We run robot trials for university and company laboratories, and we build and repair our own equipment.
We need a two-legged humanoid research robot that an operator can drive live through a headset or that can play learned motions.

1. Volume: five a year.
2. Size and mass: child-sized, 1.1 to 1.4 m tall, and at most 25 kg ready to run. Standing, it must pass an 800 mm doorway.
3. Movement: 38 driven axes over the legs, trunk, arms, hands, neck and face.
4. Legs: it walks and turns on flat, hard floors, carries itself on one leg during a step, and can squat to lower its body by at least 250 mm.
5. Hands: each holds 0.3 kg at full arm's length.
6. Face: the operator needs a stereo view that follows their gaze. People nearby must see where the robot looks, and see it blink and speak.
7. Falls: it will fall from standing. Afterwards we want to change outer pieces only, not the frame or drives.
8. Stopping: a button on the body and a radio signal must each cut all motor power while the computer keeps recording.
9. Supply: it carries a 14.8 V lithium pack that suits our chargers, and runs for half an hour at an average of 180 W.
10. Surroundings: dry rooms, with people beside it. Gears and wiring must be out of reach.
11. Service: pieces that take knocks, and the battery, must come off on site from outside with hand tools.
12. Cost: this is a mid-priced research machine. Cost matters, and five a year must carry any one-off expense.
13. Making: we have a general workshop with welding, machine tools, sheet-metal work, wood routing and filament printers set up for rigid plastics. Local firms do casting, moulding, gear cutting, heat treatment, laser cutting, circuit boards and plating.

The designer's answer:

**What the legs must carry**

1. **Load case.** I plan for 20.4 kg, plus 0.3 kg in each hand: 21 kg, or 206 N. The worst case is all of it on one leg. I count on half of a servo's peak torque for holding and on the full peak for short moves.

2. **Bought servos on every axis.** Five robots use 220 drives a year, too few to pay for developing our own joint motors. Serial bus servos bring gears, bearings, driver and absolute encoder. Three main sizes give 32, 11.3 and 4 N m at peak. Smaller ones of 1 and 0.2 N m serve hands and face.

3. **Two parallelograms per leg.** The plain alternative has hip, knee and ankle pitch joints. With 582 mm from hip to ankle, a 250 mm squat puts its knee 239 mm out. At the 25 kg limit plus payload (251 N) that is 60 N m, against 64 from two large servos. Two 222 mm parallelograms have a lever of 200 mm for the same squat, so 50 N m each. They also keep the sole parallel to the hip block. The price is one more large servo per leg and a foot that cannot pitch by itself.

4. **Two servos per parallelogram.** Each folds to 65 degrees. On one leg it then needs 206 × 0.222 × sin 65 = 41 N m, which one 32 N m servo cannot give. One servo sits at the knee; the second, in mid-link, pushes the front bars through cranks. At 75 degrees the covers behind the knee would close to 6 mm, so a 5 mm aluminium stop on each knee plate meets the link plates at 65. Both servos at peak and the weight on one leg press each stop with (64 + 41) / 0.0125 / 2 = 4,200 N, or 240 MPa in its two M4 screws.

5. **Front pivots 34 mm ahead of the main ones, and 26 mm higher in the thigh or lower in the shin.** The distance between the links is 34 cos θ + 26 sin θ. It is 34 mm with the leg straight, 43 mm about halfway and 38 mm when folded, so the bars never near a dead point. Half of the 41 N m loads each crank bearing with 20.5 / 0.038 / 2 = 270 N.

6. **Hip roll by two geared servos.** With the other foot lifted, the hip carries 206 N × 83 mm = 17 N m. One medium servo peaks at 11.3. A large one would do, but its case is 65 mm deep against 46 and would stick out 19 mm further behind. So two medium servos lie side by side, joined by 22-tooth, module 1.5 gears. Their 33 mm centres leave 3 mm between cases. Dowels carry the torque. The two between the gear and the hip take all of it: 22.6 N m at 20 mm spacing is 1,130 N per pin, or 160 MPa.

**Torque needed against torque available**

Body-part masses here are estimates. "Holds" is half of peak.

| Axis | Needs, N m | Holds / peak |
|---|---|---|
| Thigh, shin, on one leg | 41 | 32 / 64 |
| Hip roll, on one leg | 17 | 11.3 / 22.6 |
| Hip pitch, leaning 30 degrees on one leg | 14 | 16 / 32 |
| Ankle roll, on the foot's edge (206 N × 60 mm) | 12.4 | 16 / 32 |
| Waist pitch, bowed, both arms out and loaded | 17 | 16 / 32 |
| Shoulder pitch and roll, arm level | 4.9 | 5.7 / 11.3 |
| Elbow | 1.9 | 5.7 / 11.3 |
| Arm twist, elbow bent | 1.9 | 2 / 4 |
| Neck pitch | 0.6 | 2 / 4 |
| Fingers (3 N × 64 mm) | 0.2 | 0.5 / 1 |

Hip and waist yaw turn about the vertical and mainly accelerate the body. The face servos move only the small eyes, lids and mouth.

**A metal frame inside a skin that may break**

7. **In legs, trunk and arms, metal carries and shells mainly cover.** Load-bearing printed shells would save parts, but a crack after a fall would then disable the robot. Link plates and bars are 7075, 3 and 4 mm thick. Hip, knee and ankle plates are 3 mm 6061. Two 4 mm chest plates stand 45 mm apart, which is the width of the waist servo and of the shoulder and neck blocks between them.

8. **Bearings beside single-shaft servos.** Yaw, shoulder pitch and twist axes turn on a hub in a ball bearing, held in a milled block on the servo's face. Hip roll has its second bearing in front. The other driven joints of limbs, waist and neck use both horns of a double-shaft servo.

9. **Twenty-three separate guards.** They cover head, trunk, shoulders, elbows, hands, hips, knees and feet. The pads on feet, trunk and head are 5 to 14 mm thick. They are PETG, because our printers run rigid plastics; most have a light core. A flexible plastic would soften a blow more.

**Hands and face**

10. **Three fingers on one servo, and a thumb on another.** A link curls the fingertips as the knuckles close, so a grip takes two servos.

11. **A camera in each eyeball.** The eyes are 72 mm apart. Each pans on its own servo, and a shared cradle tilts both. Lids and mouth have one servo each, and a speaker sits behind holes below the neck.

**Power, stopping and leads**

12. **A relay and a transistor switch in series cut only the motor rail.** A relay alone could weld shut. The stop button and radio receiver each interrupt the line that feeds both the relay's coil and the switch. Four 1 milliohm transistors on the power board lose 60² × 0.001 / 4 = 0.9 W, and need no second set of heavy leads. The computer is fed ahead of both and stays on.

13. **Servo chains.** One lead carries supply and data from servo to servo in each limb. Clips hold the long leg leads, and slack bows cross the hip joints. A converter feeds the 7.4 V servos.

**Making**

At five a year nothing pays for a mould, so shapes suit general machines.

- Shells, hands, head pieces and guards: printed PETG. Trunk and head walls are 2.4 mm, arms 1.8 mm. Layers run along loaded forks and ears.
- Flat plates: laser-cut, with bearing and pin seats reamed. The three seats of each link bar are reamed in one jig, so that all bars match.
- Bent yokes and brackets: 5052, which takes the tight bends better than 6061-T6.
- Bearing blocks and ankle bars: milled 6061.
- Hubs, axles and spacers: turned 6061. Link pins: turned 303 stainless steel.
- Roll gears: hobbed and hardened 42CrMo4.
- Bought: servos, bearings, screws, dowels, battery, computer, relay, converter, switches, cameras and speaker.

**Assembly**

1. Press bearings, hubs, pins and dowels on the bench, so that no bearing is pressed in through a servo. Screw the stops to the knee plates there too.
2. Build each leg from hip yaw down, then add covers, knee guard and foot.
3. Bolt the waist drive and both legs to the pelvis plate.
4. Build the chest frame with shoulders, neck, boards and battery tray, and set it on the waist.
5. Close the trunk shells, then fit arms and shoulder covers.
6. Fit the head, close face and skull, and slide in the battery.

For service, guard screws are reached from outside. The hand guard's two screws also hold the back of the hand. The battery has its own door with two screws.

**Check against the brief**

The model still lacks the foam, shoulder eyes and gaiters asked for below.

- Volume: met; no piece needs a mould.
- Height: met, 1,240 mm. Mass: met, 20.4 kg.
- Doorway: met, about 640 mm across the hands.
- 38 axes: met, on 44 servos.
- Squat: met, 2 × 222 × (1 − cos 65) = 256 mm.
- One leg during a step: met on peak torque only. Hip roll cannot hold 17 N m for long, and a one-legged squat can be held only to about 44 degrees. In walking each hip carries its load about half the time, which heats like a steady 17 × √0.5 = 12 N m against 11.3. Long walks therefore need stronger roll servos, or pauses whose length must be worked out.
- Walking and turning: to be tested.
- Payload: not shown yet, as the arm mass is estimated. The shoulder has little in reserve (4.9 N m against 5.7), and the arm twist almost none when the elbow is bent (1.9 against 2). The arm must be weighed with its foam, and get stronger servos if these sums fail. With both arms out and loaded, the waist can't hold a full bow for long, so software must limit that time.
- Stereo view, gaze, blinking and speech: met; the cameras sit 72 mm apart, and pan 25 and tilt 20 degrees each way.
- Live driving by headset and learned motions: open. Both need their software, and the picture's delay has to be measured.
- Falls: missed. A centre of mass that drops 0.6 m brings 120 J, and PETG guards pass on much of the shock. Even the 14 mm head guards, crushed flat, would stop it with 120 / 0.014 = 8,600 N on average, so foam must go over the guards before release, clear of the moving limbs, its thickness to be found in drop tests.
- Stops: met. Relay and transistor switch each cut the motor rail alone, so a welded motor relay doesn't defeat them. At each start the power board must close first one, then the other, and go on only if the motor rail stays dead both times; that circuit is still to be designed. The radio receiver's own contact is single, so its stop must be tried at each start too. There are no brakes, so a stop lets the robot collapse; it should crouch or be held before a planned shutdown.
- Safety of people beside it: missed. Before release, the chest frame must get an eye at each shoulder, for two overhead lines that a bar holds clear of the head. They have to catch the robot whenever people are in falling reach; the jerk on that frame has to be worked out.
- Half an hour: 14.8 V × 9 Ah = 133 Wh against 90 Wh needed. The 180 W average is to be tested. Whether the pack's plug and charging current suit our chargers must be checked before it is ordered.
- Gears and wiring out of reach: missed in part. A hood covers the hip gears, but leads can be touched behind the neck, hips, knees and ankles, and the fold behind the knee can pinch, most of all between the link plates and the knee stops. Before release, thin fabric gaiters must close these gaps; their cut has to be tried on the robot, so that no joint draws them in. The stops leave 24 mm between the covers behind the knee; whether a finger is safe there must be checked with a dummy.
- Service from outside: met for the battery and most guards. Getting a collar guard out below the head is to be tested.
- Cost: not costed. Bought parts and outside work need quotes, and the price to be met has to be asked for.

Other weak spots:

- The thigh cover meets the pelvis skirt at 52 degrees of hip pitch, and sooner with the leg bent, so software must stop the hip short of it.
- Software must keep the legs apart, and the arms off the hips.
- Each hip yaw axis takes its tilting load on one thin bearing and the servo's own, so play there needs watching. The waist yaw is built alike. For both, the 17 N m of tilt must be worked out against the bearings' ratings.
- The 4,200 N on each knee stop also loads the knee servo's output bearing beside it, and a collapse or fall onto the stops may strike harder. The bearing's rating must be asked of the servo's maker, and the blow tried in the drop tests.

design.py (build123d, millimetres) builds the pieces and their assembly, and ends with product, the parts list, where each made piece names the folder of its shop programs. Its other words: bodies: what moves as one, the first standing still; joins: how the copies of a body hold; joints: a tree, each at 0 in the pose drawn; loops: pins that close a linkage; couples: gears, screws, belts and cables; cables: drawn only; order: each copy with the way it comes from, and how far; show: about six seconds of the product at work; yearly: how many are made in a year; spec: the ratings, loads, sizes and flows of such a product; drives: what moves each axis; tools: tool points with their payload; balances: it walks, flies, swims or balances. Part 1 of 4:

FILE: design.py
"""Child-sized research humanoid: 38 axes on 44 bus servos, an aluminium frame, printed shells and crash guards.

The robot faces -y, so its left side is +x. Limbs are laid out on the left and mirrored.
"""
import functools
import itertools
import math
from collections import defaultdict, namedtuple

from build123d import *


# ---------------------------------------------------------------- Servos, bearings, screws
# A servo's output turns about z, its tail points along x; ends: the faces that have a horn.
Servo = namedtuple("Servo", "width nose tail thick proud horn circle screw rows across ends")
LARGE = Servo(45, 22.5, 70.5, 65, 5.5, 32, 24, 4, (24, 62), (-15, 15), (1, -1))
MEDIUM = Servo(30, 15, 50, 46, 4, 22, 16, 3, (21, 44), (-10, 10), (1, -1))
SMALL = Servo(21, 13, 27, 24, 4.5, 16, 11, 2, (15, 23), (-7, 7), (1, -1))
HAND = Servo(13, 6.5, 22, 18, 3, 12, 8, 2, (13, 19), (0,), (1, -1))
SWIVEL = MEDIUM._replace(ends=(1,))
TWIST = SMALL._replace(thick=27, proud=3, ends=(1,))
MICRO = HAND._replace(ends=(1,))
SERVO_NAMES = {LARGE: "Large servo", MEDIUM: "Medium servo", SWIVEL: "Swivel servo", SMALL: "Small servo",
               TWIST: "Twist servo", HAND: "Hand servo", MICRO: "Micro servo"}
FLANK_HOLES = [(x, z) for x in (34, 52) for z in (-22, 22)]  # M4, in both flanks of a large servo
SOCKET_DEPTH, PLUG = 1.5, 12
TAIL_HOLES = [(y, z) for y in (-15, 15) for z in (-17, 17)]  # M4, in its tail
Bearing = namedtuple("Bearing", "bore outside width land flange seat")  # ISO 15 sizes; land: across the inner ring; seat: N7
B686, B6801 = Bearing(6, 13, 3.5, 8.2, 15, 12.99), Bearing(12, 21, 5, 14.9, 23, 20.99)
B6803, B6805 = Bearing(17, 26, 5, 19.9, 0, 25.99), Bearing(25, 37, 7, 28.8, 0, 36.98)
PITCH = {2: 0.4, 3: 0.5, 4: 0.7, 5: 0.8}  # ISO 261
CLEAR = {2: 2.4, 2.2: 2.6, 2.9: 3.4, 3: 3.4, 4: 4.5, 4.8: 5.4, 5: 5.5}  # ISO 273
PILOT = {2.2: 1.75, 2.9: 2.3, 4.8: 3.8}  # for tapping screws in plastics
THREAD_DEPTH = {2: 7, 3: 9, 4: 10, 5: 10}
PIN, PIN_TIGHT, PIN_FREE = 3, 2.98, 3.3  # ISO 2338 pins, a hole that grips them, and one that turns on them
PIN_SLIP, ROD_EYE, KNURL_TO = 3.1, 3.6, 11  # a finger pin's 4 mm knurl stops this far from its end
HORN_PINS = [(s * SWIVEL.circle / 2, 0) for s in (-1, 1)]  # dowel holes on a swivel servo's horn circle, between its screws
HORN_PIN, HORN_PIN_OUT, HORN_PIN_HOLE = 10, 4, 3.02  # a horn dowel's length, how far its smooth end stands out, and the horn's hole
CLINCH_HOLE, STANDOFF_HOLE, RIVET_HOLE = 5.4, 4.2, 3.1  # for self-clinching nuts M4 and standoffs M3, and 3 mm rivets

# ---------------------------------------------------------------- Legs
LEG_X, LEG_Y = 83, 5
ANKLE_Z, STEP, LINK = 76, 46, 222  # STEP: between the two axes of a hip, knee or ankle
KNEE_Z = ANKLE_Z + STEP + LINK + STEP / 2
HIP_Z = 2 * KNEE_Z - ANKLE_Z
BAR_Y, BAR_RISE = -34, 26  # the parallelogram's short side
BAR_X, BAR_T, PLATE_T = 27, 4, 3
LOBE_R, EAR_R, BAR_R = 18, 9.5, 8
MID = 118  # the second servo of a thigh or shin, from the knee
PIN_SEAT, PIN_HEAD, PRESS = 8, 11, 0.05
TIE, BAR_TIES, ROD_D, ROD_AT = 10, (83, 198), 6, LINK + BAR_RISE - 14
CLIP_EYE, LEG_CLIP, CHEST_CLIP = 4.5, (9, 52), (67, 871)  # a clip's eye over its base; places on a leg servo's flank and in the chest
BACK_SCREWS = [(z, MID + x) for x, z in FLANK_HOLES[:2]]
COVER = dict(half=48, front=-68, back=38, full=(2.6, 3), mid=-14)
COVER_WALL, COVER_SEAM, COVER_GAP = 2, -8, 1.5
KNEE_SCREWS, KNEE_SEAT, KNEE_GUARD_RISE = (-22, -10), 11.2, 4
KNEE_FOLD, KNEE_STOP_T, KNEE_STOP_SCREWS = 65, 5, [(22, z) for z in (-4.5, 4.5)]  # KNEE_FOLD: where the stops end the fold of thigh and shin
ANKLE_BAR_T, ANKLE_SCREWS = 8, (2.5, -8)
HUB_R, HUB_W, HUB_T, HUB_NECK, HUB_SPIGOT = 35, 53, 7, 5, 14.5
YOKE_T, YOKE_GAP, YOKE_H, YOKE_HALF, YOKE_TOP = 4, 76, 87, 19, 8
YOKE_BOLTS = [(x, YOKE_TOP / 2) for x in (-11, 11)]
YOKE_PINS = [(x, YOKE_TOP / 2) for x in (-16, 16)]  # dowels that take the roll torque into the block
CRADLE_Y = 28.5  # outside of a cradle's web, from the pitch axis
GEAR_MODULE, GEAR_TEETH, GEAR_FACE, BACKLASH = 1.5, 22, 8, 0.13
GEAR_PINS = [(0, y) for y in (-10, 10)]  # dowels that take the torque into the cradle
GEAR_SPAN, GEAR_HUB, GEAR_HIGH = GEAR_MODULE * GEAR_TEETH, 26, YOKE_GAP / 2 - CRADLE_Y
PAD_T, SOLE_T = 1.5, 4
SOLE_SCREWS = [(x, y) for x in (-48, 48) for y in (-35, 38)]
BLOCK_T, BLOCK_TAIL, BLOCK_SINK = 10, 52, 4  # bearing block of a swivel servo
BLOCK_BOLTS = [(x, s * y) for x, y in ((-17.5, 17.5), (20, 19), (46, 19)) for s in (-1, 1)]
BLOCK_EDGE_BOLTS = (-17, 33)
TURNTABLE = BLOCK_T + 1  # from a swivel servo's face to the face of its hub

# ---------------------------------------------------------------- Trunk
PELVIS_Z, PELVIS_T = HIP_Z + YOKE_H + TURNTABLE, 6  # underside of the pelvis plate
PELVIS_POSTS = {-1: (88, -28), 1: (42, 62)}  # x, y on the plate's front and rear edge
WAIST_Z = 828
SHOULDER_Z, SHOULDER_FACE = 957, 87
CHEST_T = 4
CHEST_Y = LARGE.width / 2 + CHEST_T  # outside of the chest plates
CHEST_POSTS = {-1: [(s * x, z) for x, z in ((46, 950), (80, 969)) for s in (-1, 1)],
               1: [(s * x, z) for x, z in ((80, 862), (68, 969)) for s in (-1, 1)]}
BATTERY, BATTERY_Z, BATTERY_LEAD = (112, 38, 70), 868, -30
TRAY_WALL, TRAY_FLOOR = 2, 4
TRAY_SCREWS = [(x, z) for x in (-65, 65) for z in (858, 884)]
DOOR_SCREWS, DOOR_TOP = [(x, BATTERY_Z + 3) for x in (-63, 63)], (50, 930)
BUMPERS, BUMPER_GAP = [(x, BATTERY_Z + z) for x in (-32, 32) for z in (-22, 22)], 2.4  # 3 mm bumpers, squeezed a fifth
COMPUTER, COMPUTER_Z = (104, 28, 78), 886
COMPUTER_SCREWS = [(x, COMPUTER_Z + z) for x in (-57, 57) for z in (-28, 28)]
SPACER, BOARD_T = 5, 1.6
POWER_BOARD, POWER_Z = (110, 66), 942
MOTION_BOARD, MOTION_Z = (72, 46), 953
BOARD_INSET = 4.5
POWER_PLUGS = {"battery": (30, -24), "relay": (-18, -24), "left leg": (-44, -12), "right leg": (44, -12), "left arm": (-44, 7), "right arm": (44, 7),
               "head": (-9, 25), "waist": (9, 25), "converter": (27, 25), "bus": (-26, 26), "stop": (-40, 23), "switch": (40, 23),
               "coil": (-15, -1), "radio": (0, -1), "computer": (15, -1)}  # on the board
MOTION_PLUGS = {"computer": (-31, 0), "bus": (31, 0)}
STOP_AT, SWITCH_AT, PANEL_Y, SWITCH_DEPTH = (74, 932), (-74, 932), 67, 28
RELAY_AT, CONVERTER_AT, RADIO_AT = (62, 871), (-62, 871), (0, 928)
RELAY, CONVERTER, RADIO = (28, 28), (30, 20), (26, 12)  # width and height
UNIT_EARS, UNIT_EAR_T = 24, 4  # half the distance between the screws of those three, and their ears' thickness
SPEAKER_Z, SPEAKER_D = 997, 20
GRILLE = [(x, 1007) for x in range(-16, 17, 8)] + [(x, 1010) for x in range(-12, 13, 8)]

# ---------------------------------------------------------------- Arms (lengths run down the arm from the roll axis)
ROLL_X, ROLL_Z, ARM_ANGLE = 131, 941, 16
ARM_SEAM, ELBOW, FOREARM_SEAM, WRIST = 110, 195, 331, 392
ARM_TWIST, FOREARM_TWIST = 106, 324  # faces of the twist servos
SHEET, TWIST_H = 2, 10  # TWIST_H: from a twist servo's face to the face of its hub
TWIST_T, TWIST_HALF, TWIST_BOLTS = 7, 12, (-7, 7)  # bearing block of a twist servo
ARM_WALL, ARM_POST = 1.8, 9
DISC_R, DRUM_R = 33, 45
CAP_SCREW = (142, 32.5, 24.5)  # from the middle of the shoulder line
DRUM_SCREWS = [(y, 30) for y in (-10, 10)]
TAB_SCREWS, TAB_AT = (-11, 11), 147
# Shell sections: length, half width, half depth, fullness.
Sleeve = namedtuple("Sleeve", "rows posts cheek")
UPPER_ARM = Sleeve([(10, 24, 33, 2.7), (69, 25, 33, 2.7), (79, 34.5, 35, 2.1), (ARM_SEAM - 0.6, 35, 35, 2)], (60,), 25)
ELBOW_ARM = Sleeve([(ARM_SEAM + 0.6, 35, 35, 2), (120, 34, 35, 2.1), (132, 25, 33, 2.7), (180, 25, 33, 2.7)], (132,), 25)
FOREARM = Sleeve([(210, 24.5, 34.5, 2.5), (287, 24.5, 34, 2.5), (297, 30.5, 34, 2.3), (FOREARM_SEAM - 0.6, 30.5, 34, 2.3)], (244, 280), 29)
WRIST_ARM = Sleeve([(FOREARM_SEAM + 0.6, 30.5, 33, 2.2), (342, 30, 31, 2.2), (350, 23, 27, 2.5), (WRIST - 9, 21.5, 25, 2.7)], (354,), 14)

# ---------------------------------------------------------------- Hands (x toward the back of the hand, z up the arm, from the wrist axis)
PALM_OUTLINE = [(-15, -14), (-15, -27), (-13, -80), (-11, -88, 4), (9, -93, 5), (17, -89, 2), (19, -49), (19, -12)]
PALM_FRONT, PALM_BACK, PALM_SEAM, WRIST_EAR_R, WRIST_EAR_Y = -33, 37.5, 4, 21, 26
HAND_SCREWS = [(-20, -60), (21, -42)]
KNUCKLE, FINGER_POSE, PHALANX = (-1, -78), 25, 27
FINGER_PITCH, FINGER_W, TONGUE, FINGER_PIN = 20, 18, 9, 55  # three fingers
FINGER_TIP = [(-13, -17, 3), (-36, -15, 3), (-37, -1, 3), (-19, 0), (-12, 2.5, 2)]  # from the middle joint
CURL_PIN, CURL_ANCHOR, TIP_PIN = (-10.5, -2), (0, -82.5), (-17, -9)  # link pin, its anchor in the palm, cross pin
THUMB_AT, THUMB_SLANT, THUMB_POSE, THUMB_TAIL = (-21, -40, -49), 47, 25, 125
THUMB_BASE, THUMB_END, THUMB_W, THUMB_HALF = 30, 27, 25, 8
HAND_GUARD = [(-9, 22, 28, 16), (-23, 19.1, 42, 27), (-40, 19.1, 49, 32), (-86, 19.1, 46, 32), (-94, 25, 45.5, 31), (-149, 25, 41, 22), (-154, 26, 32, 18)]

# ---------------------------------------------------------------- Neck and head
NECK_FACE, NECK_Z, CROSS_H = 1001, 1035, 15
NECK_YOKE_H = NECK_Z - NECK_FACE - TWIST_H
HEAD_Z = NECK_Z + 2 * CROSS_H
DECK_Z, DECK_T = HEAD_Z + NECK_YOKE_H, 4
CROSS_RIVETS, THROAT_SCREWS = [(x, y) for x in (-5, 5) for y in (-5, 5)], [(x, -21) for x in (-5, 5)]
EYE_X, EYE_Y, EYE_Z, EYE_R, SQUINT = 36, -50, 1132, 28, 10
EYE_OPENING, IRIS_D, CAMERA_D, BEZEL_AT = (38, 45, 40), 25, 8, 22.5
LID_R, LID_T, LID_SPAN = 28.6, 1.5, (42, 124)
CRANK, CRANK_X, CRANK_T, PUSHROD, ROD_T = 26, 4, 5, 56, 1.5
LID_CRANK, TILT_CRANK = 140, 270  # degrees up from straight ahead
MOUTH, MOUTH_Z, MOUTH_AXIS = (50, 10), 1074, (-40, 1094)
FACE_SEAM, FACE_TOP = -8, 1175
FACE_SCREW_X, SKULL_SCREW_X, HEAD_SCREW_Z, DECK_Y, TEMPLE_Y = 64, 24, 1099, (-16, 50), 2

# ---------------------------------------------------------------- Skins: z, half width, front y, back y, fullness
WALL = 2.4
FOOT_ROWS = [(-4, 60, -108, 92, 3.3), (20, 58.5, -106, 91, 3.3), (46, 56, -101, 88, 3.2), (56, 54.5, -93, 86, 3.1), (66, 53.5, -79, 83, 3), (92, 52, -64, 76, 3)]
PELVIS_ROWS = [(612, 152, -76, 84, 3), (676, 148, -84, 92, 3), (730, 137, -86, 94, 3), (786, 122, -84, 88, 2.8), (822, 115.5, -85, 84, 2.8)]
CHEST_ROWS = [(772, 112, -77, 78, 2.6), (816, 112.5, -79, 80, 2.6), (880, 111.5, -82, 82, 2.7), (912, 109.5, -82, 82, 2.7), (950, 109.5, -78, 79, 2.7),
              (978, 109.5, -69, 71, 2.7), (998, 108, -58, 60, 2.7), (1009, 100, -49, 51, 2.6), (1014, 76, -42, 44, 2.4), (1017, 48, -37, 38, 2.1), (1019, 32, -32, 32, 2)]
HEAD_ROWS = [(1045, 36, -46, 36, 2), (1050, 52, -63, 50, 2.1), (1066, 69, -75, 66, 2.2), (1091, 81, -81, 84, 2.3), (1120, 87, -83, 95, 2.5), (1150, 91, -85, 99, 2.5),
             (1180, 88, -84, 96, 2.3), (1201, 81, -77, 88, 2.2), (1217, 69, -63, 73, 2.1), (1230, 52, -46, 55, 2), (1237, 35, -30, 36, 2), (1240, 8, -7, 8, 2)]
PELVIS_HEM = [(7, 624), (22, 639), (39, 654), (69, 672), (100, 676), (140, 675), (170, 678)]  # x, z
WAIST_SEAM = [(0, 778), (40, 784), (70, 800), (88, 809), (97, 812)]  # x, z
CHEST_HEM = [(0, 781), (36, 789), (60, 803), (86, 816), (97, 818)]  # x, z
BACK_HEM = 714

# ---------------------------------------------------------------- Guards
# A spot is (F, x, z) on the front of a skin, (B, x, z) on its back, (L, y, z) or (R, y, z) on a flank.
# In an outline a capital marks a corner, and the edge runs smoothly through the others.
Guard = namedtuple("Guard", "outline thick bevel screws")
GUARD_GAP, GUARD_SEAT, GUARD_RECESS = 0.08, 2.5, 16
BREAST = Guard([("F", 30, 1004), ("F", 50, 977), ("F", 57, 949), ("F", 28, 905)], 9, 6, [("F", 29, 979), ("F", -29, 979), ("F", 0, 928)])
BACK = Guard([("B", 30, 1000), ("B", 52, 975), ("B", 52, 955), ("B", 30, 934)], 9, 6, [("B", 28, 984), ("B", -28, 984), ("B", 0, 950)])
COLLAR = Guard([("F", 38, 1006), ("F", 58, 973), ("F", 89, 959), ("L", -36, 992), ("l", -20, 1003), ("l", 0, 1005), ("l", 20, 1003), ("L", 36, 992),
                ("B", 89, 978), ("B", 60, 982), ("B", 41, 1006), ("b", 49, 1015), ("l", 0, 1016.6), ("f", 49, 1015)], 8, 6, [("F", 69, 985), ("B", 69, 995)])
BELT = Guard([("F", 0, 731), ("f", 35, 736), ("F", 71, 739), ("F", 101, 681), ("f", 69, 678), ("f", 39, 661), ("f", 22, 646), ("F", 7, 631)], 8, 5,
             [("F", s * x, z) for x, z in ((62, 721), (75, 698)) for s in (-1, 1)])
HIP = Guard([("F", 93, 785), ("F", 78, 744), ("F", 109, 680), ("f", 138, 679), ("l", -15, 680), ("L", 14, 680), ("L", 34, 719), ("B", 108, 719),
             ("B", 98, 785), ("l", 25, 788), ("l", 0, 789), ("l", -25, 788)], 10, 6, [("F", 98, 746), ("F", 123, 698), ("B", 118, 732)])
TOE = Guard([("f", 0, 50), ("f", 28, 51), ("f", 46, 54), ("L", -44, 58), ("L", -36, 6), ("l", -70, 6), ("f", 44, 6), ("f", 24, 6), ("f", 0, 6)], 5, 3,
            [(side, y, z) for side in "LR" for y, z in ((-64, 38), (-68, 17))])
HEEL = Guard([("b", 0, 75), ("b", 28, 76), ("b", 46, 77), ("L", 6, 77), ("L", -4, 28), ("l", 45, 22), ("b", 42, 16), ("b", 22, 12), ("b", 0, 11)], 8, 4,
             [("B", x, 45) for x in (-26, 26)])
BROW = Guard([("F", 0, 1197), ("f", 21, 1206), ("f", 45, 1209), ("f", 66, 1208), ("L", 2, 1207), ("L", 2, 1121), ("l", -18, 1130), ("f", 82, 1150), ("f", 65, 1162),
              ("f", 42, 1166), ("f", 21, 1165), ("F", 0, 1161)], 14, 8, [(side, -12, 1186) for side in "LR"])
NAPE = Guard([("b", 0, 1202), ("b", 40, 1203), ("b", 65, 1205), ("L", 2.6, 1207), ("L", 2.6, 1120), ("l", 30, 1116), ("b", 66, 1118), ("b", 36, 1122), ("b", 0, 1124)], 14, 8,
             [("B", x, 1165) for x in (-45, 45)])


# ================================================================ Modelling helpers
X, Y, Z = Vector(1, 0, 0), Vector(0, 1, 0), Vector(0, 0, 1)
SIDES = (1, -1)
CUT = Mode.SUBTRACT
FAR = 400


def sin(degrees):
    return math.sin(math.radians(degrees))


def cos(degrees):
    return math.cos(math.radians(degrees))


def frame(origin, z=Z, x=None):
    """A place, given by its origin and its z and x directions."""
    return Location(Plane(origin=origin, z_dir=z, x_dir=x))


def cylinders(places, d, start, end, mode=Mode.ADD):
    """A pattern of bosses, each from start to end along its place's z."""
    add([Solid.make_cylinder(d / 2, abs(end - start)).moved(p * Pos(0, 0, min(start, end))) for p in places], mode=mode)


def holes(places, d, start=-FAR, end=FAR):
    cylinders(places, d, start, end, CUT)


def countersinks(places, d):
    """Holes for ISO 10642 screws, whose heads lie at the places."""
    head = 1.12 * d + 0.1
    holes(places, CLEAR[d], -12, 1)
    add([Solid.make_cone(0, head, head).moved(p * Pos(0, 0, -head)) for p in places], mode=CUT)


def brick(xs, ys, zs):
    (x0, x1), (y0, y1), (z0, z1) = (sorted(v or (-2000, 2000)) for v in (xs, ys, zs))
    return Solid.make_box(x1 - x0, y1 - y0, z1 - z0, Plane((x0, y0, z0)))


def block(xs, ys, zs, mode=Mode.ADD):
    """A pad or pocket between two values on each axis; None runs right through."""
    add(brick(xs, ys, zs), mode=mode)


def both(half):
    return -half, half


def spots(points, z=0):
    return [Pos(x, y, z) for x, y in points]


def closed(bends):
    """A face whose outline joins corners (one point) and arcs (three points) by straight lines."""
    edges = []
    for this, following in zip(bends, bends[1:] + bends[:1]):
        if len(this) == 3:
            edges.append(Edge.make_three_point_arc(*this))
        if (this[-1] - following[0]).length > 1e-6:
            edges.append(Edge.make_line(this[-1], following[0]))
    face = Face(Wire(edges))
    return face if face.normal_at().Z > 0 else -face


def profile(corners):
    """A polygon of corners (x, y) or (x, y, fillet radius)."""
    points, bends = [Vector(*c[:2]) for c in corners], []
    for k, (corner, p) in enumerate(zip(corners, points)):
        if len(corner) == 2:
            bends.append([p])
            continue
        a, b = (points[k - 1] - p).normalized(), (points[(k + 1) % len(points)] - p).normalized()
        half, r = math.acos(a.dot(b)) / 2, corner[2]
        bends.append([p + a * (r / math.tan(half)), p + (a + b).normalized() * (r / math.sin(half) - r), p + b * (r / math.tan(half))])
    return closed(bends)


def lobes(circles):
    """The outline that runs anticlockwise round circles (x, y, r); r = 0 is a corner, and a negative r a hollow."""
    normals, bends = [], []
    for (x0, y0, r0), (x1, y1, r1) in zip(circles, circles[1:] + circles[:1]):
        normals.append(math.degrees(math.atan2(y1 - y0, x1 - x0) - math.acos((r0 - r1) / math.hypot(x1 - x0, y1 - y0))))
    for k, (x, y, r) in enumerate(circles):
        first = normals[k - 1]
        turn = (normals[k] - first) % 360 - (360 if r < 0 else 0)
        bends.append([Vector(x + r * cos(first + turn * f), y + r * sin(first + turn * f)) for f in ((0, 0.5, 1) if r else (0,))])
    return closed(bends)


def panel(xs, ys, r):
    return profile([(xs[0], ys[0], r), (xs[1], ys[0], r), (xs[1], ys[1], r), (xs[0], ys[1], r)])


def symmetric(half):
    """Corners on the +x side, and their mirror images."""
    return list(half) + [(-c[0], *c[1:]) for c in reversed(half) if c[0]]


def along_x(face, start, end, mode=Mode.ADD):
    """Extrudes a sketch drawn in (y, z)."""
    extrude(Plane.YZ.offset(min(start, end)) * face, abs(end - start), dir=X, mode=mode)


def along_y(face, start, end, mode=Mode.ADD):
    """Extrudes a sketch drawn in (x, z)."""
    extrude(Plane.XZ.offset(-min(start, end)) * face, abs(end - start), dir=Y, mode=mode)


def along_z(face, start, end, mode=Mode.ADD, place=Location()):
    """Extrudes a sketch drawn in (x, y) of a place."""
    extrude(place * Pos(0, 0, min(start, end)) * face, abs(end - start), dir=Plane(place).z_dir, mode=mode)


def turned(corners, mode=Mode.ADD, place=Location()):
    """Revolves a sketch drawn in (radius, z)."""
    revolve(place * (Plane.XZ * profile(corners)), Axis.Z.located(place), mode=mode)


def bend_radius(t):
    return t if t < 3 else t + 1


def channel(t, gap, root, cheek, web=None):
    """A U bent from sheet: the web on z = 0, two bends that span root in x, and cheeks drawn in (x, z) that stand gap apart in y."""
    r = bend_radius(t)
    flat = gap / 2 - r
    along_z(web or profile([(root[0], -flat), (root[1], -flat), (root[1], flat), (root[0], flat)]), 0, t)
    for s in SIDES:
        arcs = [[Vector(s * (flat + q * sin(a)), r + t - q * cos(a)) for a in angles] for q, angles in ((r + t, (0, 45, 90)), (r, (90, 45, 0)))]
        along_x(closed(arcs), *root)
        along_y(cheek, s * gap / 2, s * (gap / 2 + t))


def oval_point(angle, half, front, back, full, mid=0):
    """A point of a section, at an angle from straight ahead. full: 2 is an ellipse, 3 nearly a rounded box; (front, back) if they differ."""
    ahead = cos(angle) > 0
    n = full[not ahead] if isinstance(full, tuple) else full
    r = (abs(sin(angle)) ** n + abs(cos(angle)) ** n) ** (-1 / n)
    return half * r * sin(angle), mid - (mid - front if ahead else back - mid) * r * cos(angle)


AROUND = [170 + 10 * k for k in range(36)]


def ring(points):
    return Wire([Edge.make_spline(points, periodic=True, parameters=list(range(len(points) + 1)))])


def oval(z, half, front, back, full, mid=0, slope=0):
    """A section at height z; it rises by slope toward the back."""
    return Face(ring([Vector(x, y, z + slope * (y - mid)) for x, y in (oval_point(a, half, front, back, full, mid) for a in range(135, 495, 15))]))


def halve(function, target, low, high):
    """Where a rising function reaches the target."""
    for _ in range(30):
        middle = (low + high) / 2
        low, high = (middle, high) if function(middle) < target else (low, middle)
    return middle


class Skin:
    """A smooth outer surface through rows of sections. A point on it is (angle, run); run is the length up its outline."""

    def __init__(self, rows, sections):
        self.rows, self.sections = rows, sections
        self.steps = [math.hypot(b[0] - a[0], max(abs(v - u) for u, v in zip(a[1:4], b[1:4]))) for a, b in zip(rows, rows[1:])]
        rates = [[(v - u) / h for u, v in zip(a, b)] for a, b, h in zip(rows, rows[1:], self.steps)]
        self.slopes = [rates[0], *([2 * p * q / (p + q) if p * q > 0 else 0 for p, q in zip(a, b)] for a, b in zip(rates, rates[1:])), rates[-1]]
        self.length = sum(self.steps)

    def row(self, run):
        k = 0
        while k < len(self.steps) - 1 and run > self.steps[k]:
            run, k = run - self.steps[k], k + 1
        t, h = run / self.steps[k], self.steps[k]
        return [(1 + 2 * t) * (1 - t) ** 2 * a + t * (1 - t) ** 2 * h * p + t * t * (3 - 2 * t) * b + t * t * (t - 1) * h * q
                for a, b, p, q in zip(self.rows[k], self.rows[k + 1], self.slopes[k], self.slopes[k + 1])]

    def point(self, angle, run, out=0):
        z, *section = self.row(run)
        p = Vector(*oval_point(angle, *section), z)
        return p + self.normal(angle, run) * out if out else p

    def normal(self, angle, run):
        return (self.point(angle + 2, run) - self.point(angle - 2, run)).cross(self.point(angle, run + 3) - self.point(angle, run - 3)).normalized()

    def find(self, side, across, z):
        """Angle and run of a spot."""
        run, side = halve(lambda u: self.row(u)[0], z, 0, self.length), side.upper()
        section = self.row(run)[1:]
        if side in "LR":
            angle = halve(lambda a: oval_point(a, *section)[1], across, 0, 180)
        else:
            angle = halve(lambda a: oval_point(a, *section)[0], across, -90, 90)
        return {"F": angle, "B": 180 - angle, "L": angle, "R": -angle}[side], run

    def seat(self, spot, out=0):
        """The place at a spot, with z square to the skin."""
        at = self.find(*spot)
        return frame(self.point(*at, out), self.normal(*at))

    @functools.cache
    def sheet(self, out):
        rings = [ring([self.point(a, self.length * k / self.sections, out) for a in AROUND]) for k in range(self.sections + 1)]
        face = Shell.make_loft(rings).face()
        return face, *face.edges().filter_by(lambda e: e.is_closed).sort_by(Axis.Z)

    def layer(self, inner, outer):
        """The solid between two offsets of the skin."""
        a, b = self.sheet(inner), self.sheet(outer)
        return Solid(Shell([a[0], b[0], Face.make_surface_from_curves(a[1], b[1]), Face.make_surface_from_curves(a[2], b[2])]))

    def post(self, spot, d, y):
        """A post along y, from the middle of the wall to the frame."""
        seat = Plane(self.seat(spot))
        way = Y if spot[0] == "B" else -Y
        rod = Solid.make_cylinder(d / 2, 150, Plane((spot[1], y, spot[2]), z_dir=way))
        return rod.split(seat.offset(-0.6 * WALL), Keep.BOTTOM)


FOOT, PELVIS, CHEST, HEAD = Skin(FOOT_ROWS, 12), Skin(PELVIS_ROWS, 8), Skin(CHEST_ROWS, 28), Skin(HEAD_ROWS, 24)


def whole(half):
    """A guard's outline from its left half."""
    other = {"L": "R", "l": "r"}
    return half + [(other[s], a, z) if s in other else (s, -a, z) for s, a, z in reversed(half) if s in other or a]


def fence(skin, outline, levels):
    """A wall that stands on the skin along an outline; levels: (height, lean inward)."""
    first = next(k for k, spot in enumerate(outline) if spot[0].isupper())
    outline = outline[first:] + outline[:first + 1]
    corners = [k for k, spot in enumerate(outline) if spot[0].isupper()]
    runs = []
    for a, b in zip(corners, corners[1:]):
        marks = [skin.find(*spot) for spot in outline[a:b + 1]]
        if len(marks) == 2:
            (a0, u0), (a1, u1) = marks
            marks = [(a0 + ((a1 - a0 + 180) % 360 - 180) * k / 4, u0 + (u1 - u0) * k / 4) for k in range(5)]
        points, normals = [skin.point(*m) for m in marks], [skin.normal(*m) for m in marks]
        lefts = [n.cross(points[min(k + 1, len(marks) - 1)] - points[max(k - 1, 0)]).normalized() for k, n in enumerate(normals)]
        runs.append((points, normals, lefts))
    pairs = list(zip(runs, runs[1:] + runs[:1]))
    inward = math.copysign(1, sum(a[2][-1].cross(b[2][0]).dot(b[1][0]) for a, b in pairs))
    for (_, _, a), (_, _, b) in pairs:
        a[-1] = b[0] = (a[-1] + b[0]) / (1 + a[-1].dot(b[0]))
    faces = []
    for points, normals, lefts in runs:
        lengths = [sum((q - p).length for p, q in zip(points[:k], points[1:])) for k in range(len(points))]
        if lengths[-1] < 30:
            lefts = [lefts[0] + (lefts[-1] - lefts[0]) * (s / lengths[-1]) for s in lengths]
        rails = [Edge.make_spline([p + n * up + v * (lean * inward) for p, n, v in zip(points, normals, lefts)], parameters=lengths) for up, lean in levels]
        faces += [Face.make_surface_from_curves(a, b) for a, b in zip(rails, rails[1:])]
    return Shell(faces)


def guard(skin, sizes, mirrored=True):
    """A crash guard: a pad on a skin with a bevelled edge and recesses for its screws."""
    t, seats = sizes.thick, [skin.seat(s) for s in sizes.screws]
    wall = fence(skin, whole(sizes.outline) if mirrored else sizes.outline, [(-3, 0), (0.45 * t, 0), (0.85 * t, 0.55 * sizes.bevel), (t + 2, 1.6 * sizes.bevel)])
    with BuildPart() as part:
        add(min(skin.layer(GUARD_GAP, t).split(wall, Keep.ALL), key=lambda s: s.bounding_box(optimal=False).diagonal))
        cutters = [Solid.revolve(Plane.XZ * profile([(0, -2), (CLEAR[4.8] / 2, -2), (CLEAR[4.8] / 2, GUARD_SEAT), (GUARD_RECESS / 2 - 1.5, GUARD_SEAT),
                                                     (GUARD_RECESS / 2 + 0.5, t + 2), (0, t + 2)]), 360, Axis.Z).moved(s) for s in seats]
        add(cutters, mode=CUT)
    return part.part


def guard_bosses(skin, screws):
    """Bosses inside a shell for the screws of its guards."""
    seats = [skin.seat(s) for s in screws]
    cylinders(seats, 11, -12, -1.5)
    holes(seats, PILOT[4.8], -13, 1)


def either_side(screws, face):
    return [(face, s * x, z) for f, x, z in screws if f == face for s in SIDES]


def other_hand(piece):
    with BuildPart() as part:
        add(piece)
        mirror(about=Plane.YZ, mode=Mode.REPLACE)
    return part.part


# ================================================================ Bought parts
def horn_face(servo):
    return servo.thick / 2 + servo.proud


def horn_holes(servo, at=Location()):
    angles = (90, 270) if servo.circle < 10 else (45, 135, 225, 315)
    return [at * Pos(servo.circle / 2 * cos(a), servo.circle / 2 * sin(a)) for a in angles]


def case_holes(servo, at=Location()):
    return [at * Pos(x, y) for x in servo.rows for y in servo.across]


def end_of(end, z):
    """The place at a distance z from a servo's middle, on its front (1) or back (-1), looking outward."""
    return frame((0, 0, end * z), Z * end, X)


def case_threads(servo):
    places = [p for end in SIDES for p in case_holes(servo, end_of(end, servo.thick / 2))]
    if servo is LARGE:
        places += [frame((x, s * servo.width / 2, z), Y * s) for x, z in FLANK_HOLES for s in SIDES]
        places += [frame((servo.tail, y, z), X) for y, z in TAIL_HOLES]
    return [(p, servo.screw) for p in places]


def output_threads(servo):
    ends = [end_of(end, horn_face(servo)) for end in servo.ends]
    return [(p, servo.screw) for end in ends for p in horn_holes(servo, end)] + [(end, servo.screw + 1) for end in ends if servo in (LARGE, MEDIUM)]


def sockets(servo):
    """Bus sockets: two in the tail, and on the large, swivel and twist servos two more in the faces."""
    if servo.width < 15:
        return [frame((servo.tail, 0, s * 4), X, Z) for s in SIDES]
    x, h = 0.6 * servo.tail if servo.width > 25 else 4, servo.thick / 2
    places = [frame((servo.tail, s * min(9, servo.width / 4 + 1), 0), X, Z) for s in SIDES]
    if servo is LARGE:
        places += [frame((x, 0, s * h), Z * s, X) for s in SIDES]
    elif len(servo.ends) == 1:
        places += [frame((x, s * 5, -h), -Z, X) for s in SIDES]
    return places


def make_servo_case(servo):
    w, h = servo.width / 2, servo.thick / 2
    with BuildPart() as part:
        along_z(lobes([(w - servo.nose, 0, w), (servo.tail - 3, 3 - w, 3), (servo.tail - 3, w - 3, 3)]), -h, h)
        holes([Location()], servo.horn + 0.1, -FAR if -1 in servo.ends else 0, FAR)
        holes([p for p, _ in case_threads(servo)], servo.screw, -THREAD_DEPTH[servo.screw], 0)
        mouth = brick(both(min(5, w / 2)), both(2), (-SOCKET_DEPTH, 0))
        add([mouth.moved(p) for p in sockets(servo)], mode=CUT)
    return part.part


def make_servo_output(servo):
    with BuildPart() as part:
        cylinders([Location()], servo.horn, -horn_face(servo) if -1 in servo.ends else 0.05, horn_face(servo))
        for place, d in output_threads(servo):
            holes([place], d, -THREAD_DEPTH[d], 0)
        if servo is SWIVEL:
            holes(spots(HORN_PINS, horn_face(servo)), HORN_PIN_HOLE, -HORN_PIN_OUT - 1, 0)
    return part.part


def make_inner_ring(b):
    with BuildPart() as part:
        turned([(b.bore / 2, 0), (b.land / 2, 0), (b.land / 2, b.width), (b.bore / 2, b.width)])
    return part.part


def make_outer_ring(b):
    inside, r = b.land / 2 + 0.05, b.outside / 2
    foot = [(b.flange / 2, 0), (b.flange / 2, 1), (r, 1)] if b.flange else [(r - 0.3, 0), (r, 0.3)]
    with BuildPart() as part:
        turned([(inside, 0), *foot, (r, b.width - 0.3), (r - 0.3, b.width), (inside, b.width)])
    return part.part


def make_screw(standard, d, length):
    """ISO 4762 cap, ISO 7380 button, ISO 10642 countersunk, or a pan-head tapping screw."""
    head, high, key = {("ISO4762", 2): (3.8, 2, 1.5), ("ISO4762", 3): (5.5, 3, 2.5), ("ISO4762", 5): (8.5, 5, 4),
                       ("ISO7380", 3): (5.7, 1.65, 2), ("ISO7380", 4): (7.6, 2.2, 2.5), ("ISO10642", 3): (6.72, 0, 2), ("ISO10642", 4): (8.96, 0, 2.5),
                       ("TAPPING", 2.2): (4.2, 1.8, 1.5), ("TAPPING", 2.9): (5.5, 2.4, 2), ("TAPPING", 4.8): (9.1, 4, 3)}[standard, d]
    r, h = d / 2, head / 2
    tip = [(0.1 * d, -length), (r, 0.8 * d - length)] if standard == "TAPPING" else [(0.38 * d, -length), (r, 0.12 * d - length)]
    top = {"ISO4762": [(r, 0), (h, 0), (h, high)], "ISO7380": [(r, 0), (h, 0), (h, 0.25 * high), (0.5 * h, high)],
           "ISO10642": [(r, r - h), (h, 0)], "TAPPING": [(r, 0), (h, 0), (h, 0.55 * high), (0.66 * h, high)]}[standard]
    with BuildPart() as part:
        turned([(0, -length), *tip, *top, (0, high)])
        with BuildSketch(Plane.XY.offset(high)):
            RegularPolygon(key / 2, 6, major_radius=False)
        extrude(amount=-0.4 * d, mode=CUT)
    return part.part


def lathed(corners):
    with BuildPart() as part:
        turned(corners)
    return part.part


def make_clinch_nut():
    return lathed([(2, -0.9), (CLINCH_HOLE / 2, -0.9), (CLINCH_HOLE / 2, 0), (3.95, 0), (3.95, 2), (2, 2)])


def make_standoff():
    return lathed([(1.5, 0), (STANDOFF_HOLE / 2, 0), (STANDOFF_HOLE / 2, 6), (1.5, 6)])


def make_rivet():
    """As set, through two sheets."""
    head = [(1.5, 0), (2.6, 0), (2.1, 1), (1, 1.8), (0, 1.8)]
    return lathed([(r, -2 * SHEET - z) for r, z in head[::-1]] + head)


def make_bumper():
    return lathed([(0, -3), (4.2, -3), (5, 0), (0, 0)])


def make_cable_clip():
    """A self-adhesive clip that snaps shut over a lead along x; drawn shut."""
    with BuildPart() as part:
        extrude(panel(both(6), both(6), 1), 1.5)
        along_x(lobes([(-3.5, 1.5, 0), (3.5, 1.5, 0), (0, CLIP_EYE, 3.5)]), -2, 2)
        holes([frame((0, 0, CLIP_EYE), X)], 4.4)
    return part.part


def make_dowel(length):
    with BuildPart() as part:
        cylinders([Location()], PIN, 0, length)
        chamfer(part.edges().filter_by(GeomType.CIRCLE), 0.3)
    return part.part


# ================================================================ Legs
# A thigh or shin has its origin on the main pivot at the knee, and z toward the hip or ankle. Plates are drawn in (y, z).
HORN_X = horn_face(LARGE)
BAR_PIVOTS = [(BAR_Y, z + BAR_RISE) for z in (0, MID, LINK)]
HIP_HORNS, HIP_EARS = [(0, 0)], [(BAR_Y, BAR_RISE - STEP), (0, -STEP)]
CRANK_HORNS, CRANK_EARS = [(0, 0)], [(BAR_Y, BAR_RISE)]
KNEE_HORNS, KNEE_EARS = [(0, s * STEP / 2) for s in SIDES], [(BAR_Y, s * (STEP / 2 + BAR_RISE)) for s in SIDES]
ANKLE_EARS = [(BAR_Y, STEP - BAR_RISE), (0, STEP)]
ANKLE_BOLTS = [(s * (HORN_X + ANKLE_BAR_T / 2), z) for s in SIDES for z in ANKLE_SCREWS]


def make_link_plate():
    """Side plate of a main link: it holds a servo at the knee, a second one at mid length, and a pin at its far end."""
    r, last = LARGE.width / 2 - 0.5, MID + LARGE.rows[1]
    servos = [Pos(0, z) * Rot(0, 0, 90) for z in (0, MID)]
    with BuildPart() as part:
        with BuildSketch():
            add(lobes([(0, 0, r), (r - 7, last, 7), (0, LINK, 9), (7 - r, last, 7)]))
            with Locations(servos):
                Circle(LARGE.horn / 2 + 1, mode=CUT)
                with Locations((sum(LARGE.rows) / 2, 0)):
                    SlotOverall(32, 22, mode=CUT)
            with Locations((0, BAR_TIES[0] - 2)):
                Circle(13, mode=CUT)
        extrude(amount=PLATE_T)
        holes([p for at in servos for p in case_holes(LARGE, at)], CLEAR[4])
        holes([Pos(0, LINK)], PIN_SEAT)
    return part.part


def make_link_bar():
    """Front bar of a parallelogram; its nose locates the cover."""
    with BuildPart() as part:
        extrude(lobes([(*BAR_PIVOTS[0], BAR_R), (*BAR_PIVOTS[2], BAR_R), (BAR_Y - 21, LINK - 9, 4), (BAR_Y - BAR_R - 30, LINK - 52, -30)]), BAR_T)
        holes(spots(BAR_PIVOTS), PIN_SEAT)
        holes([Pos(BAR_Y, z) for z in BAR_TIES], CLEAR[4])
        holes([Pos(BAR_Y, ROD_AT)], CLEAR[3])
    return part.part


def stub_axle(start):
    """A headed pin, pressed through its plate; a screw in its end holds the flanged bearing on the journal."""
    seat, r, head = (PIN_SEAT + PRESS) / 2, B686.bore / 2, PIN_HEAD / 2
    shoulder = HORN_X - 1 - start
    top = shoulder + B686.width - 0.1
    with BuildPart() as part:
        turned([(2, -1.5), (head - 0.3, -1.5), (head, -1.2), (head, 0), (seat, 0), (seat, shoulder - 0.3), (seat - 0.3, shoulder),
                (r, shoulder), (r, top - 0.3), (r - 0.3, top), (2, top)])
    return part.part


def make_link_pin():
    return stub_axle(LARGE.thick / 2)


def make_bar_pin():
    return stub_axle(BAR_X)


def make_bar_tie():
    with BuildPart() as part:
        Box(2 * BAR_X, TIE, TIE)
        holes([frame(X * s * BAR_X, X * s) for s in SIDES], 4, -THREAD_DEPTH[4], 0)
        holes([frame((0, 0, 0), Y)], CLEAR[2.9])
    return part.part


def make_shin_rod():
    with BuildPart() as part:
        Cylinder(ROD_D / 2, 2 * BAR_X)
        chamfer(part.edges().filter_by(GeomType.CIRCLE), 0.3)
        holes([end_of(s, BAR_X) for s in SIDES], 3, -THREAD_DEPTH[3], 0)
    return part.part


def joint_plate(outline, horns, ears, bolts=(), d=CLEAR[4]):
    """Side plate of a hip, knee or ankle, or a crank: horn circles, and seats for flanged bearings."""
    with BuildPart() as part:
        extrude(lobes(outline), PLATE_T)
        holes(spots(ears), B686.seat)
        for horn in spots(horns):
            holes(horn_holes(LARGE, horn), CLEAR[4])
            holes([horn], 10)
        if bolts:
            holes(spots(bolts), d)
    return part.part


def make_hip_plate():
    return joint_plate([(*HIP_EARS[1], EAR_R + 2), (*HIP_HORNS[0], LOBE_R), (*HIP_EARS[0], EAR_R)], HIP_HORNS, HIP_EARS)


def make_link_crank():
    """Takes the second servo's torque to the front bars."""
    return joint_plate([(*CRANK_HORNS[0], LOBE_R), (*CRANK_EARS[0], EAR_R)], CRANK_HORNS, CRANK_EARS)


def make_knee_plate():
    tab = [(21, -12, -3), (24, -6, 3), (24, 6, 3), (21, 12, -3)]  # carries the stop
    outline = [(*KNEE_HORNS[1], LOBE_R), *tab, (*KNEE_HORNS[0], LOBE_R), (*KNEE_EARS[0], EAR_R), (-70, 0, -40), (*KNEE_EARS[1], EAR_R)]
    with BuildPart() as part:
        add(joint_plate(outline, KNEE_HORNS, KNEE_EARS, [(y, 0) for y in KNEE_SCREWS], CLINCH_HOLE))
        holes(spots(KNEE_STOP_SCREWS), CLEAR[4])
    return part.part


def make_knee_stop():
    """A wedge behind the knee: the rear edges of the link plates come to lie flat on it, just past the end of their range."""
    edge, fold = LARGE.width / 2 - 0.5, KNEE_FOLD + 0.5
    corners = [(edge * cos(fold) + s * sin(fold), STEP / 2 - edge * sin(fold) + s * cos(fold)) for s in (6, 19)]
    with BuildPart() as part:
        extrude(profile([(y, -z) for y, z in corners] + corners[::-1]), KNEE_STOP_T)
        holes(spots(KNEE_STOP_SCREWS), 4)
    return part.part


def make_ankle_plate():
    y, (high, low) = HORN_X + ANKLE_BAR_T / 2, ANKLE_SCREWS
    outline = [(-y, low, 5.5), (0, -22, -30), (y, low, 5.5), (y, high, 5.5), (*ANKLE_EARS[1], EAR_R + 2), (*ANKLE_EARS[0], EAR_R), (-y, high, 5.5)]
    return joint_plate(outline, [], ANKLE_EARS, ANKLE_BOLTS)


def make_ankle_bar():
    """Joins the ankle plates to a horn of the roll servo."""
    with BuildPart() as part:
        extrude(profile(symmetric([(12, -16, 6), (HORN_X, -13), (HORN_X, 7.5), (22, 7.5, 6), (13, 16, 6)])), ANKLE_BAR_T)
        holes([Location()], HUB_SPIGOT)
        holes(horn_holes(LARGE), CLEAR[4])
        holes(horn_holes(LARGE), 8, PLATE_T, FAR)
        holes([frame((s * HORN_X, z, ANKLE_BAR_T / 2), X * s) for s in SIDES for z in ANKLE_SCREWS], 4, -THREAD_DEPTH[4], 0)
    return part.part


def make_roll_hub():
    """The round cap on the front of each hip and ankle."""
    r, top = HUB_SPIGOT / 2 - 0.03, HUB_NECK + HUB_T
    with BuildPart() as part:
        turned([(CLEAR[5] / 2, -4), (r - 0.5, -4), (r, -3.5), (r, 0), (15, 0), (15, HUB_NECK), (HUB_R, HUB_NECK), (HUB_R, top - 1), (HUB_R - 1, top),
                (7.5, top), (7, top - 0.5), (7, top - 6), (CLEAR[5] / 2, top - 6)])
        block(both(HUB_W / 2), None, None, Mode.INTERSECT)
    return part.part


def make_roll_axle():
    shoulder, r = YOKE_GAP / 2 - 1 - CRADLE_Y, B6801.bore / 2
    top = shoulder + B6801.width - 0.1
    with BuildPart() as part:
        turned([(2.5, 0), (10.7, 0), (11, 0.3), (11, shoulder - 1), (7.2, shoulder - 1), (7.2, shoulder), (r, shoulder), (r, top - 0.4), (r - 0.4, top), (2.5, top)])
        holes(horn_holes(MEDIUM), 3)
    return part.part


def make_roll_gear():
    """Spur gear, 20 degrees: a pair adds the torque of the two hip roll servos. Two grooved dowels in its back take the horn's torque."""
    pitch = GEAR_SPAN / 2
    base, root, tip = pitch * cos(20), pitch - 1.25 * GEAR_MODULE, pitch + GEAR_MODULE

    def flank(r, tooth, side):
        involute = lambda q: math.sqrt(max(q * q / base ** 2 - 1, 0)) - math.acos(min(base / q, 1))
        angle = 360 * tooth / GEAR_TEETH + side * math.degrees((math.pi * GEAR_MODULE / 2 - BACKLASH) / GEAR_SPAN + involute(pitch) - involute(r))
        return Vector(r * cos(angle), r * sin(angle))

    teeth = [[flank(r, k, side) for r in radii] for k in range(GEAR_TEETH)
             for side, radii in ((-1, [root]), (-1, [base, pitch, tip]), (1, [tip, pitch, base]), (1, [root]))]
    with BuildPart() as part:
        along_z(closed(teeth), (GEAR_HIGH - GEAR_FACE) / 2, (GEAR_HIGH + GEAR_FACE) / 2)
        cylinders([Location()], GEAR_HUB, 0, GEAR_HIGH)
        holes([Location()], 6)
        holes(spots(GEAR_PINS), PIN_SLIP)
        holes(spots(HORN_PINS), PIN, 0, HORN_PIN - HORN_PIN_OUT + 1)
        countersinks(horn_holes(MEDIUM, Pos(0, 0, GEAR_HIGH)), 3)
    return part.part


def make_roll_cradle():
    """Two of these hold the hip pitch servo; the web's origin is on the roll axis, and x points up."""
    rise = PLATE_T + bend_radius(PLATE_T)
    flat, root = LARGE.thick / 2 - bend_radius(PLATE_T), (LARGE.rows[0] - 6, LARGE.rows[1] + 6)
    row = CRADLE_Y - LARGE.across[1]
    web = profile([(root[1], -flat), (root[1], flat), (root[0], flat), (root[0], flat - 5), (8, 14, 4), (-14, 14, 10), (-14, -14, 10), (8, -14, 4), (root[0], 5 - flat), (root[0], -flat)])
    with BuildPart() as part:
        channel(PLATE_T, LARGE.thick, root, profile([(root[0], rise), (root[1], rise), (root[1], row + 7, 3), (root[0], row + 7, 3)]), web)
        holes(horn_holes(MEDIUM), CLEAR[3])
        holes(spots(GEAR_PINS), PIN_TIGHT)
        holes([Pos(sum(root) / 2, 0)], 28)
        holes([frame((x, 0, row), Y) for x in LARGE.rows], CLEAR[4])
    return part.part


def make_yoke_block():
    """Hangs from the yaw hub, with z down; the yoke's plates are screwed to its ends."""
    with BuildPart() as part:
        extrude(panel(both(YOKE_HALF), both(YOKE_GAP / 2), 1), YOKE_TOP)
        holes(horn_holes(SWIVEL), CLEAR[3])
        holes(horn_holes(SWIVEL), 6, YOKE_TOP - BLOCK_SINK, FAR)
        holes([frame((x, s * YOKE_GAP / 2, z), Y * s) for x, z in YOKE_BOLTS for s in SIDES], 4, -THREAD_DEPTH[4], 0)
        holes([frame((x, YOKE_GAP / 2, z), Y) for x, z in YOKE_PINS], PIN_TIGHT, -9, 0)
    return part.part


def make_yoke_front_plate():
    """Carries the roll axle's bearing; y points down."""
    with BuildPart() as part:
        extrude(lobes([(2 - YOKE_HALF, 2, 2), (YOKE_HALF - 2, 2, 2), (0, YOKE_H, 16)]), YOKE_T)
        holes(spots(YOKE_BOLTS), CLEAR[4])
        holes([Pos(0, YOKE_H)], B6801.seat)
    return part.part


def make_yoke_rear_plate():
    """Carries both roll servos; x points to the other leg, y down."""
    servos, wide = [Pos(x, YOKE_H) * Rot(0, 0, -90) for x in (0, GEAR_SPAN)], GEAR_SPAN + 16
    with BuildPart() as part:
        extrude(profile([(-YOKE_HALF, 0, 2), (YOKE_HALF, 0, 2), (YOKE_HALF, YOKE_H - 52, 6), (wide, YOKE_H - 52, 6), (wide, YOKE_H + 16, 15), (-16, YOKE_H + 16, 15)]), YOKE_T)
        holes(spots(YOKE_BOLTS), CLEAR[4])
        holes(spots(YOKE_PINS), PIN_SLIP)
        holes(servos, SWIVEL.horn + 2)
        holes([p for at in servos for p in case_holes(SWIVEL, at)], CLEAR[3])
    return part.part


def bearing_block():
    half = LARGE.width / 2
    extrude(panel((-half, BLOCK_TAIL), both(half), 2), BLOCK_T)
    seat = B6805.seat / 2
    turned([(0, 0), (16, 0), (16, BLOCK_T - B6805.width), (seat, BLOCK_T - B6805.width), (seat, BLOCK_T - 0.4), (seat + 0.4, BLOCK_T), (0, BLOCK_T)], CUT)
    holes(case_holes(SWIVEL), CLEAR[3])
    holes(case_holes(SWIVEL), 6, BLOCK_T - BLOCK_SINK, FAR)


def make_yaw_block():
    """Carries the 6805 bearing of a hip or of the waist, on the face of its servo."""
    with BuildPart() as part:
        bearing_block()
        holes(spots(BLOCK_BOLTS), 3)
    return part.part


def make_shoulder_block():
    with BuildPart() as part:
        bearing_block()
        holes([frame((x, s * LARGE.width / 2, BLOCK_T / 2), Y * s) for x in BLOCK_EDGE_BOLTS for s in SIDES], 3, -7, 0)
    return part.part


def hub(servo, bearing, journal, high):
    r, land = (bearing.bore + 0.01) / 2, bearing.land / 2 - 0.2  # k6
    with BuildPart() as part:
        turned([(2, 0), (r - 0.4, 0), (r, 0.4), (r, journal), (land, journal), (land, high), (2, high)])
        holes(horn_holes(servo), CLEAR[servo.screw])
    return part.part


def make_swivel_hub():
    return hub(SWIVEL, B6805, BLOCK_T - SWIVEL.proud, TURNTABLE - SWIVEL.proud)


def make_hip_cover():
    """A cap over the two roll servos, with a hood that keeps fingers out of their gears; its origin lies between their backs, x up, z toward the yoke."""
    xs, ys = (-SWIVEL.nose - 0.5, SWIVEL.tail + 0.5), (-SWIVEL.width / 2 - 0.5 - GEAR_SPAN / 2, SWIVEL.width / 2 + 0.5 + GEAR_SPAN / 2)
    with BuildPart() as part:
        along_z(profile([(xs[0] - 2, ys[0] - 2, 17), (xs[1], ys[0] - 2), (xs[1], ys[1] + 2), (xs[0] - 2, ys[1] + 2, 17)]), -3, SWIVEL.thick - 4)
        chamfer(part.edges().group_by(Axis.Z)[0], 2)
        for r, start, mode in ((21, SWIVEL.thick - 10, Mode.ADD), (19, SWIVEL.thick - 4, CUT)):
            half = GEAR_SPAN / 2 + r
            along_z(profile([(-r, -half, r), (3, -half), (3, half), (-r, half, r)]), start, SWIVEL.thick + SWIVEL.proud + GEAR_HIGH - 1, mode)
        along_z(profile([(xs[0], ys[0], 15), (xs[1] + 1, ys[0]), (xs[1] + 1, ys[1]), (xs[0], ys[1], 15)]), 0, FAR, CUT)
        holes([Pos(SWIVEL.rows[1], s * (GEAR_SPAN / 2 + SWIVEL.across[1])) for s in SIDES], CLEAR[3])
        along_z(panel((23, 37), both(26), 4), -FAR, 0, CUT)  # window for the plugs
    return part.part


def cover_section(z, slope=0, inset=0, lip=0):
    return oval(z, COVER["half"] - inset - lip / 8, COVER["front"] + inset + lip, COVER["back"] - inset, COVER["full"], COVER["mid"], slope)


def make_leg_front_cover():
    """Rides on the front bars. Its far end is arched round the hub, with a lip that curls inward."""
    knee, arch = 11, LINK + 23
    with BuildPart() as part:
        loft([cover_section(knee, -0.26), cover_section(arch, 0.78), cover_section(arch + 5, 0.72, lip=12)], ruled=True)
        loft([cover_section(knee - 1, -0.26, COVER_WALL), cover_section(arch - 1.5, 0.78, COVER_WALL), cover_section(arch + 5.5, 0.72, COVER_WALL, 14)], ruled=True, mode=CUT)
        extrude(cover_section(0, inset=COVER_WALL / 2, lip=13), FAR, dir=Z, mode=CUT)  # squares the lip's edge
        block(None, (COVER_SEAM, FAR), None, CUT)
        block(None, None, (arch - 1, FAR), CUT)
        seats = [frame((0, BAR_Y - TIE / 2, z), -Y) for z in BAR_TIES]
        cylinders(seats, 10, 0, BAR_Y - TIE / 2 - COVER["front"] - 1)
        holes(seats, PILOT[2.9], 0, 11)
        for s in SIDES:
            block((s * (BAR_X - 0.3), s * (BAR_X + BAR_T + 0.3)), (BAR_Y - 32, 0), (LINK - 14, FAR), CUT)
    return part.part

def make_leg_rear_cover():
    """Screwed to the second servo; both ends are cut back so that the knee can fold."""
    edge, flank = COVER_SEAM + COVER_GAP, LARGE.width / 2
    seats = [frame((x, flank, z), Y) for x, z in BACK_SCREWS]
    room = Solid.extrude(cover_section(0, inset=COVER_WALL / 2), Z * LINK)
    with BuildPart() as part:
        extrude(cover_section(4), LINK - 4, dir=Z)
        extrude(cover_section(0, inset=COVER_WALL), LINK + 4, dir=Z, mode=CUT)
        add([Solid.make_cylinder(6, 20).moved(p) & room for p in seats])
        add([brick((x - 1, x + 1), (flank + 0.1, FAR), (LARGE.tail - 8, LARGE.tail)) & room for x, _ in BACK_SCREWS])  # ribs on the first servo
        along_x(profile([(edge, 8), (16, 8), (40, 70), (40, LINK - 66), (20, LINK - 2), (edge, LINK - 2)]), -FAR, FAR, Mode.INTERSECT)
        for end, flank_z, back_z in ((0, 30, 62), (LINK, LINK - 17, LINK - 56)):  # squares the edges of both arches
            along_y(profile(symmetric([(38, end), (38, flank_z), (26, back_z, 20)])), flank, FAR, CUT)
        holes(seats, 8.4, 3, FAR)
        holes(seats, CLEAR[4])
    return part.part
